We need a small-volume sample cell with a cover for UV-visible spectrophotometers. Our customers are biochemistry labs whose samples are too precious to fill an ordinary cell. They usually have 1 mL, sometimes only 0.7 mL, and both must read properly. It has to drop into the holders and racks they own, so the outside is the usual 12.5 x 12.5 x 45 mm, nothing over and at most 0.2 under across. Holder openings run from 12.65 to 13 mm square and are 30 mm deep, with a leaf spring that pushes on any side with up to 10 N. The beam is 2 mm round, centred, and sits 8.5, 15 or 20 mm above the holder floor depending on the instrument. Readings are worked out for 10 mm of liquid, to within half a percent, from 220 to 1,100 nm.

People fill it by hand with ordinary 200 and 1,000 microlitre pipette tips and shouldn't have to hunt for the opening. The cover keeps dust out and slows evaporation. It needn't seal, but it must come off without lifting the cell with it, and the covered cell must stay under 52 mm tall so that the instrument closes. Between samples it's rinsed with water, ethanol or acetone. Now and then it gets bleach or an autoclave at 121 C, cover included.

Figure on 5,000 a year. This is a premium product: accuracy sells it, though we don't want to waste labour. A small optics workshop will make it. There's no money for moulds, and their polishers can only work flat faces that they can reach in the open.

The designer's answer:

**One millilitre has to reach three beams**

A 2 mm beam at 8.5, 15 or 20 mm covers heights from 7.5 to 21 mm, a span of 13.5 mm. In a plain chamber 10 mm square, 1 mL stands only 10 mm high. Raising the floor moves that column up, but it never covers all three beams. The liquid has to be made narrower.

Narrowing it along the beam is out, because a 3 mm path would give 30% of the signal. So I keep 10 mm along the beam and narrow the chamber across it.

The width is bounded on both sides:

- **Too narrow:** the widest holder can set the cell 0.25 mm off centre, so the 2 mm beam needs 2 x (1 + 0.25) = 2.5 mm before any tolerance. A body 0.2 mm under can sit 0.1 mm further off, and the channel's centring and half-width can each be 0.1 mm out. That makes 2 x (1 + 0.35 + 0.1 + 0.1) = 3.1 mm, so a 3 mm channel would clip the beam by 0.05 mm.
- **Too wide:** at 4 mm, a 0.7 mL sample rises 700 / 40 = 17.5 mm. On a 3.5 mm base its surface is at 21 mm, right at the top of the highest beam. A thicker base would lift it, but would also bring the floor up towards the lowest beam.

I choose 3.4 mm. One millilitre then stands 1,000 / 34 = 29.4 mm above the floor, or 32.9 mm above the underside. A 0.7 mL sample is 700 / 34 = 20.6 mm deep and reaches 24.1 mm, which is 3.1 mm above the highest beam. The 3.5 mm base puts the floor 4 mm below the lowest beam's edge.

**A material that passes ultraviolet and survives acetone**

Clear plastics such as polystyrene absorb at 220 nm, and acetone attacks them. Ordinary optical glass also goes dark well above 220 nm. UV-grade quartz glass passes the whole range and stands the solvents, the bleach and the autoclave. It costs more and is slow to work, which a premium cell can carry.

All five pieces of the body are the same quartz, so they expand together in the furnace and the autoclave. Glue would be cheaper than fusing, but acetone rinses would reach it. Polished faces fused by heat alone leave only quartz in the joints.

**Polishing what nobody can reach later**

A slot sawn into one block would save two joints. Its floor, however, would lie at the bottom of a gap 3.4 mm wide and 41.5 mm deep, where the workshop can't polish. So the body is built from flat pieces whose wetted faces are finished while they lie open:

- **Base:** 12.5 x 10 x 3.5 mm, diced from plate, with its top lapped and polished.
- **Two side walls:** 4.55 mm thick and 41.5 mm tall, cut from 5 mm plate. Their channel faces are lapped and left matt, since the beam doesn't cross them. One shape serves both sides.
- **Two windows:** 12.5 x 45 x 1.25 mm, cut from 1.5 mm sheet. The inner face is polished before fusing; the outer keeps a little stock and is polished last, after the furnace.

The outer sides stay ground. That gives the fingers a grip and shows which faces to hold.

**Holding the path to 0.05 mm**

Half a percent of 10 mm is 0.05 mm. If the base and walls were finished to depth separately and then fused, any step or lean between them would go straight into the path. Instead they are fused into a U-shaped frame first. Each side of that frame is then lapped and polished as a single plane, to 10.00 mm. The windows only lie against it, so their thickness doesn't affect the path.

The window thickness follows from the outside size: (12.5 - 10) / 2 = 1.25 mm. The worst spring load is 10 N at mid-channel. Taking a 3.4 mm wide strip over the 3.4 mm span, the stress is 6 x (10 x 3.4 / 4) / (3.4 x 1.25²) = 9.6 MPa. Sound quartz breaks at around 50 MPa, though scratches lower that. A side wall under the same push is 4.55 mm thick over a 10 mm span, and is stressed far less.

**Finding a 3.4 mm slot with a pipette**

A bare slot would make the user aim. The top 5.5 mm of each wall therefore slopes back, about 32 degrees from upright, and opens the mouth to 10.4 mm. Liquid can run down one slope while air leaves along the other.

The funnel starts 39.5 mm above the underside, 6.6 mm over a 1 mL fill, so a full sample stays in the straight channel. Each wall keeps 1.05 mm of thickness at the rim, 0.85 mm of it flat after the outer bevel, so there is no feather edge to chip.

The windows' top inner edges get a 0.2 mm bevel, only as long as the mouth. Carried further, it would cut a groove along the fused seams. Edges that lie in a seam stay sharp.

**A cover that lets go**

A push-in stopper would seal, but its grip could easily exceed the body's 0.12 N weight (5.41 cm³ x 2.2 g/cm³ = 11.9 g) and lift the cell. The cover is therefore a loose lid held by its own weight: 0.50 cm³ x 2.2 g/cm³ = 1.1 g, or 0.011 N.

It is PTFE, which bears the same solvents and heat. Moulded polypropylene would also serve, but it needs a mould. At 5,000 a year the lid is milled from sheet: first the flange, held by the stock left for the plug, then the plug in soft jaws.

The flange matches the 12.5 mm body and is 2.2 mm thick. The square plug is 9.8 mm at its root and tapers to a 6.3 mm nose. The nose enters with about 2 mm of room a side, and the taper then centres the lid. When the flange lands, the plug has 0.27 mm a side to the windows and 0.3 mm, measured level, to the slopes.

PTFE grows about 0.125 mm per metre for each degree. From 20 to 121 C the root gains 9.8 x 0.000125 x 101 = 0.12 mm, or 0.06 mm a side, so the lid stays free in the autoclave.

**Order of assembly**

1. Clean the loose quartz, stand both walls on the base against a channel gauge, fuse and anneal.
2. Lap and polish both window seats to 10.00 mm.
3. Fuse on the windows, polished side inward and lip at the mouth, and anneal.
4. Grind sides, foot and rim across the seams, lap the windows to 12.5 mm overall, bevel the edges and polish the windows.
5. Leak-test, gauge the path and measure transmission. Drop the lid on.

Only the quartz and PTFE stock is bought in.

**Check against the brief**

- **Outside 12.5 x 12.5 x 45 mm:** met by the body, finished to +0/-0.2 mm across after fusing. The loose lid can shift 0.3 mm and stand about 0.4 mm proud of a body at its smallest, but it sits 15 mm above the top of the holder.
- **Covered height under 52 mm:** met, 47.2 mm.
- **0.7 and 1 mL at all three beams:** met, with 3.1 mm of liquid above the highest beam at 0.7 mL, or 700 / 36 + 3.5 - 21 = 1.9 mm if the channel comes out 0.2 mm too wide.
- **2 mm beam inside the channel:** met, with 0.45 mm to spare on the nearer side in the widest holder at nominal size. At the worst tolerances, with a body 0.2 mm under and 0.1 mm of error each in centring and half-width, 1.7 - 0.1 - 0.1 - 0.35 - 1 = 0.15 mm stays clear.
- **10 mm path within half a percent:** drawn at 10.00 mm, but 9.95 to 10.05 mm isn't shown until each finished cell is gauged.
- **220 to 1,100 nm:** within the range of UV-grade quartz; transmission to be tested on each cell.
- **Spring load of 10 N:** met by sound pieces, with 9.6 MPa in the window, or 9.6 x (1.25 / 1.05)² = 13.6 MPa if one window takes all of the 0.2 mm undersize, against around 50 MPa; the strength of the seams is to be tested.
- **Filling by pipette:** the mouth is 10.4 mm across against a 3.4 mm slot; ease of use to be tested.
- **Cover lifts off alone:** met when dry, 0.011 N against 0.12 N; with liquid on the rim it may cling, which is to be tested.
- **Dust and evaporation:** the flange covers the whole mouth; the evaporation rate is to be tested.
- **Cleaning and autoclave:** both materials bear them; repeated cycles on the seams to be tested.
- **Workshop limits:** met; no moulds, and every polished face is flat and open when it is worked.
- **Cost:** not costed; the labour per cell at 5,000 a year has to be worked out before release. Two furnace firings and repeated polishing are the price of the path accuracy.

I accept some weak spots. There is no mask, so a beam wider than the channel would pass through the walls and spoil the reading. The lid doesn't seal, so a covered cell must not be inverted. The quartz is brittle, and freezing with liquid inside, brushes, hot strong alkali and hydrofluoric acid can ruin it.

design.py (build123d, millimetres) builds the pieces and their assembly, and ends with product, the parts list, where each made piece names the folder of its shop programs. Its other words: bodies: what moves as one, the first standing still; joins: how the copies of a body hold; joints: a tree, each at 0 in the pose drawn; holds_by: the pair that keeps a setting, or hand, or load; lifts_off: kept on by its weight, or free to be pulled out; stops: copies that meet at the end of a range; order: each copy with the way it comes from, and how far; show: about six seconds of the product at work; comes_out: pulls right out; posed: set so for the photo, and falls to its stop; yearly: how many are made in a year; spec: the ratings, loads, sizes and flows of such a product.

FILE: design.py
"""Micro quartz cuvette, 1 mL, 10 mm path: five fused quartz pieces and a loose PTFE lid."""
from build123d import *


# Body: fits the standard cuvette holder, with beams 8.5, 15 or 20 above its floor
SIZE = 12.5
HEIGHT = 45
PATH = 10  # light path: the depth of the frame that the side walls and the base are fused into
WINDOW_T = (SIZE - PATH) / 2
CHANNEL = 3.4  # clears the beam at the worst tolerances; 1 mL fills it to 29 above its floor, below the funnel
BASE_T = 3.5  # a block of its own, under both walls and between the windows
WALL_H = HEIGHT - BASE_T
WALL_T = (SIZE - CHANNEL) / 2
MOUTH = 10.4  # square at the rim: across the slopes, and across the windows' lips
RIM_W = (SIZE - MOUTH) / 2
FUNNEL_H = 5.5
CORNER_BEVEL = 0.4  # the four upright edges
EDGE_BEVEL = 0.2  # round the rim and the foot, and on the windows' lips in the mouth

# Lid
FLANGE_T = 2.2
FLANGE_R = 0.6
FLANGE_BEVEL = 0.2
PLUG_H = 2.6
PLUG_PLAY = 0.3  # to each side of the mouth, where the plug meets the flange
PLUG_ROOT = MOUTH - 2 * PLUG_PLAY
NOSE = 6.3  # clears each slope by 0.4, so that the flange lands first
NOSE_H = 0.5
TAPER_H = PLUG_H - NOSE_H
LID_LIFT = 5.5


def make_window():
    """Polished plate. It lies on its inner face, with its height along y."""
    with BuildPart() as window:
        with BuildSketch():
            Rectangle(SIZE, HEIGHT)
        extrude(amount=WINDOW_T)
        ends = window.faces().filter_by(Axis.Y).edges()
        chamfer(ends - ends.group_by(Axis.Z)[0], EDGE_BEVEL)  # edges that lie in a seam stay sharp
        with BuildSketch(Plane.XZ) as section:  # the corner bevels run straight through
            Rectangle(SIZE, WINDOW_T, align=(Align.CENTER, Align.MIN))
            chamfer(section.vertices().group_by(Axis.Y)[-1], CORNER_BEVEL)
        extrude(amount=HEIGHT / 2, both=True, mode=Mode.INTERSECT)
        with BuildSketch(Plane.YZ.shift_origin((0, HEIGHT / 2, 0))):  # the lip, between the two seams
            Polygon((-EDGE_BEVEL, 0), (0, 0), (0, EDGE_BEVEL), align=None)
        extrude(amount=MOUTH / 2, both=True, mode=Mode.SUBTRACT)
    return window.part


def make_side_wall():
    """Frosted bar. It lies on its outer face, with its height along y; the slope is half the funnel."""
    with BuildPart() as wall:
        with BuildSketch(Plane.YZ) as section:
            Polygon((0, 0), (WALL_H, 0), (WALL_H, RIM_W), (WALL_H - FUNNEL_H, WALL_T), (0, WALL_T), align=None)
            chamfer(section.vertices().group_by(Axis.X)[-1].sort_by(Axis.Y)[0], EDGE_BEVEL)
        extrude(amount=PATH / 2, both=True)
    return wall.part


def make_base():
    """Block with the channel's polished floor above and the ground standing face below."""
    with BuildPart() as base:
        with BuildSketch():
            Rectangle(SIZE, PATH)
        extrude(amount=BASE_T)
        chamfer(base.edges().filter_by(Axis.Y).group_by(Axis.Z)[0], EDGE_BEVEL)
    return base.part


def make_lid():
    """Flange above z = 0; the plug below it tapers and ends in a straight nose."""
    with BuildPart() as lid:
        with BuildSketch():
            RectangleRounded(SIZE, SIZE, FLANGE_R)
        extrude(amount=FLANGE_T)
        chamfer(lid.edges().group_by(Axis.Z)[-1], FLANGE_BEVEL)
        with BuildSketch():
            Rectangle(PLUG_ROOT, PLUG_ROOT)
        with BuildSketch(Plane.XY.offset(-TAPER_H)):
            Rectangle(NOSE, NOSE)
        loft()
        extrude(lid.faces().sort_by(Axis.Z)[0], amount=NOSE_H)
    return lid.part


if __name__ == "__main__":
    window, side_wall = make_window(), make_side_wall()
    window_place = Location((0, -PATH / 2, HEIGHT / 2), (90, 0, 0))
    wall_place = Location((SIZE / 2, 0, BASE_T), (90, -90, 0))
    opposite = Rotation(0, 0, 180)
    assembly = Compound(children=[
        Location((0, 0, 0)) * make_base(),  # Base-1
        wall_place * side_wall,  # Side wall-1
        opposite * wall_place * side_wall,  # Side wall-2
        window_place * window,  # Window-1
        opposite * window_place * window,  # Window-2
        Location((0, 0, HEIGHT + LID_LIFT)) * make_lid(),  # Lid-1
    ])

WALLS = ["Side wall-1", "Side wall-2"]
WINDOWS = ["Window-1", "Window-2"]
CELL = ["Base-1", *WALLS, *WINDOWS]
LID_GRIP = [SIZE / 2, 0, HEIGHT + LID_LIFT + FLANGE_T / 2]
CELL_GRIP = [SIZE / 2, 0, HEIGHT - 5]  # on the frosted sides, above the holder
LID_WEIGHT, WEIGHT = 0.011, 0.13  # N
HOLDER_DEPTH, HOLDER_DRAG = 30, 1.5

product = {
    "name": "Micro quartz cuvette, 1 mL, 10 mm path",
    "yearly": 5000,
    # The quartz is UV-grade fused silica; joint faces are clear and the windows' edges frosted
    "pieces": {
        "Base": {"folder": "base", "material": "quartz glass", "finish": "frosted glass"},
        "Side wall": {"folder": "side_wall", "material": "quartz glass", "finish": "frosted glass"},
        "Window": {"folder": "window", "material": "quartz glass", "finish": "clear"},
        "Lid": {"folder": "lid", "material": "PTFE", "finish": "white plastic"},
    },
    "bodies": {"cell": CELL, "lid": ["Lid-1"]},
    # Polished faces are fused in a fixture in a furnace, by heat alone, in two firings
    "joins": [[wall, "Base-1", "weld"] for wall in WALLS]
             + [[window, spacer, "weld"] for window in WINDOWS for spacer in ["Base-1", *WALLS]],
    # The lid covers and doesn't seal: its plug centres it, and its weight keeps its flange on the rim
    # Once the plug is out of the mouth only the hand guides it, and it is laid aside for filling
    "joints": [{"name": "lid", "type": "slide", "on": "cell", "moves": "lid",
                "at": [0, 0, HEIGHT], "axis": [0, 0, 1], "range": [-LID_LIFT, 0],
                "lifts_off": True, "comes_out": True, "holds_by": "hand", "posed": True}],
    "stops": [{"joint": "lid", "at": -LID_LIFT, "between": ["Lid-1", "Side wall-1"]}],
    "order": [
        # First firing: the U-shaped frame. Both its window seats are then lapped and polished, to the path
        {"group": "frame", "steps": [{"put": ["Base-1"]}, {"put": WALLS, "from": [0, 0, 1], "travel": 10}]},
        {"put": ["@frame"]},
        # Second firing: the cell. Its outside is then ground, and the windows' outer faces are polished last
        {"put": ["Window-1"], "from": [0, -1, 0], "travel": 10},
        {"put": ["Window-2"], "from": [0, 1, 0], "travel": 10},
        {"put": ["Lid-1"], "from": [0, 0, 1], "travel": 10},
    ],
    "show": [
        {"move": {"lid": -LID_LIFT}, "seconds": 2},
        {"move": {"lid": -LID_LIFT}, "seconds": 2},
        {"move": {"lid": 0}, "seconds": 2},
    ],
    "spec": {
        "size": [SIZE, SIZE, HEIGHT + LID_LIFT + FLANGE_T],
        "grams": 13,
        "mates": [["Window-1", "cuvette"]],
        "wetted": [*CELL, "Lid-1"],
        "meets": ["water", "ethanol", "acetone", "bleach", "autoclave"],
        "range_c": [0, 121],  # never frozen with liquid in it
        "acts": [
            {"act": "lift", "mate": "bench", "from": 0, "to": 50, "grip": "Side wall-1", "at": CELL_GRIP,
             "by": ["weight"], "curve": [[0, WEIGHT], [50, WEIGHT]], "source": "worked"},
            {"act": "lid off", "joint": "lid", "from": -LID_LIFT, "to": 0, "grip": "Lid-1", "at": LID_GRIP,
             "hold": "Side wall-1", "by": ["weight"],
             "curve": [[-LID_LIFT, LID_WEIGHT], [0, LID_WEIGHT]], "source": "worked"},
            {"act": "lid on", "joint": "lid", "from": 0, "to": -LID_LIFT, "grip": "Lid-1", "at": LID_GRIP,
             "hold": "Side wall-1", "by": ["weight"],
             "curve": [[0, -LID_WEIGHT], [-LID_LIFT, -LID_WEIGHT]], "source": "worked"},
            {"act": "cuvette into holder", "mate": "cuvette holder", "from": 0, "to": HOLDER_DEPTH,
             "grip": "Side wall-1", "at": CELL_GRIP, "by": ["drag of the holder's spring"],
             "curve": [[0, -WEIGHT], [5, -WEIGHT], [8, HOLDER_DRAG - WEIGHT], [HOLDER_DEPTH, HOLDER_DRAG - WEIGHT]],
             "source": "assumed: such holders drag 1 to 3 N"},
            {"act": "cuvette from holder", "mate": "cuvette holder", "from": HOLDER_DEPTH, "to": 0,
             "grip": "Side wall-1", "at": CELL_GRIP, "by": ["drag of the holder's spring"],
             "curve": [[HOLDER_DEPTH, HOLDER_DRAG + WEIGHT], [8, HOLDER_DRAG + WEIGHT], [5, WEIGHT], [0, WEIGHT]],
             "source": "assumed: such holders drag 1 to 3 N"},
        ],
    },
}
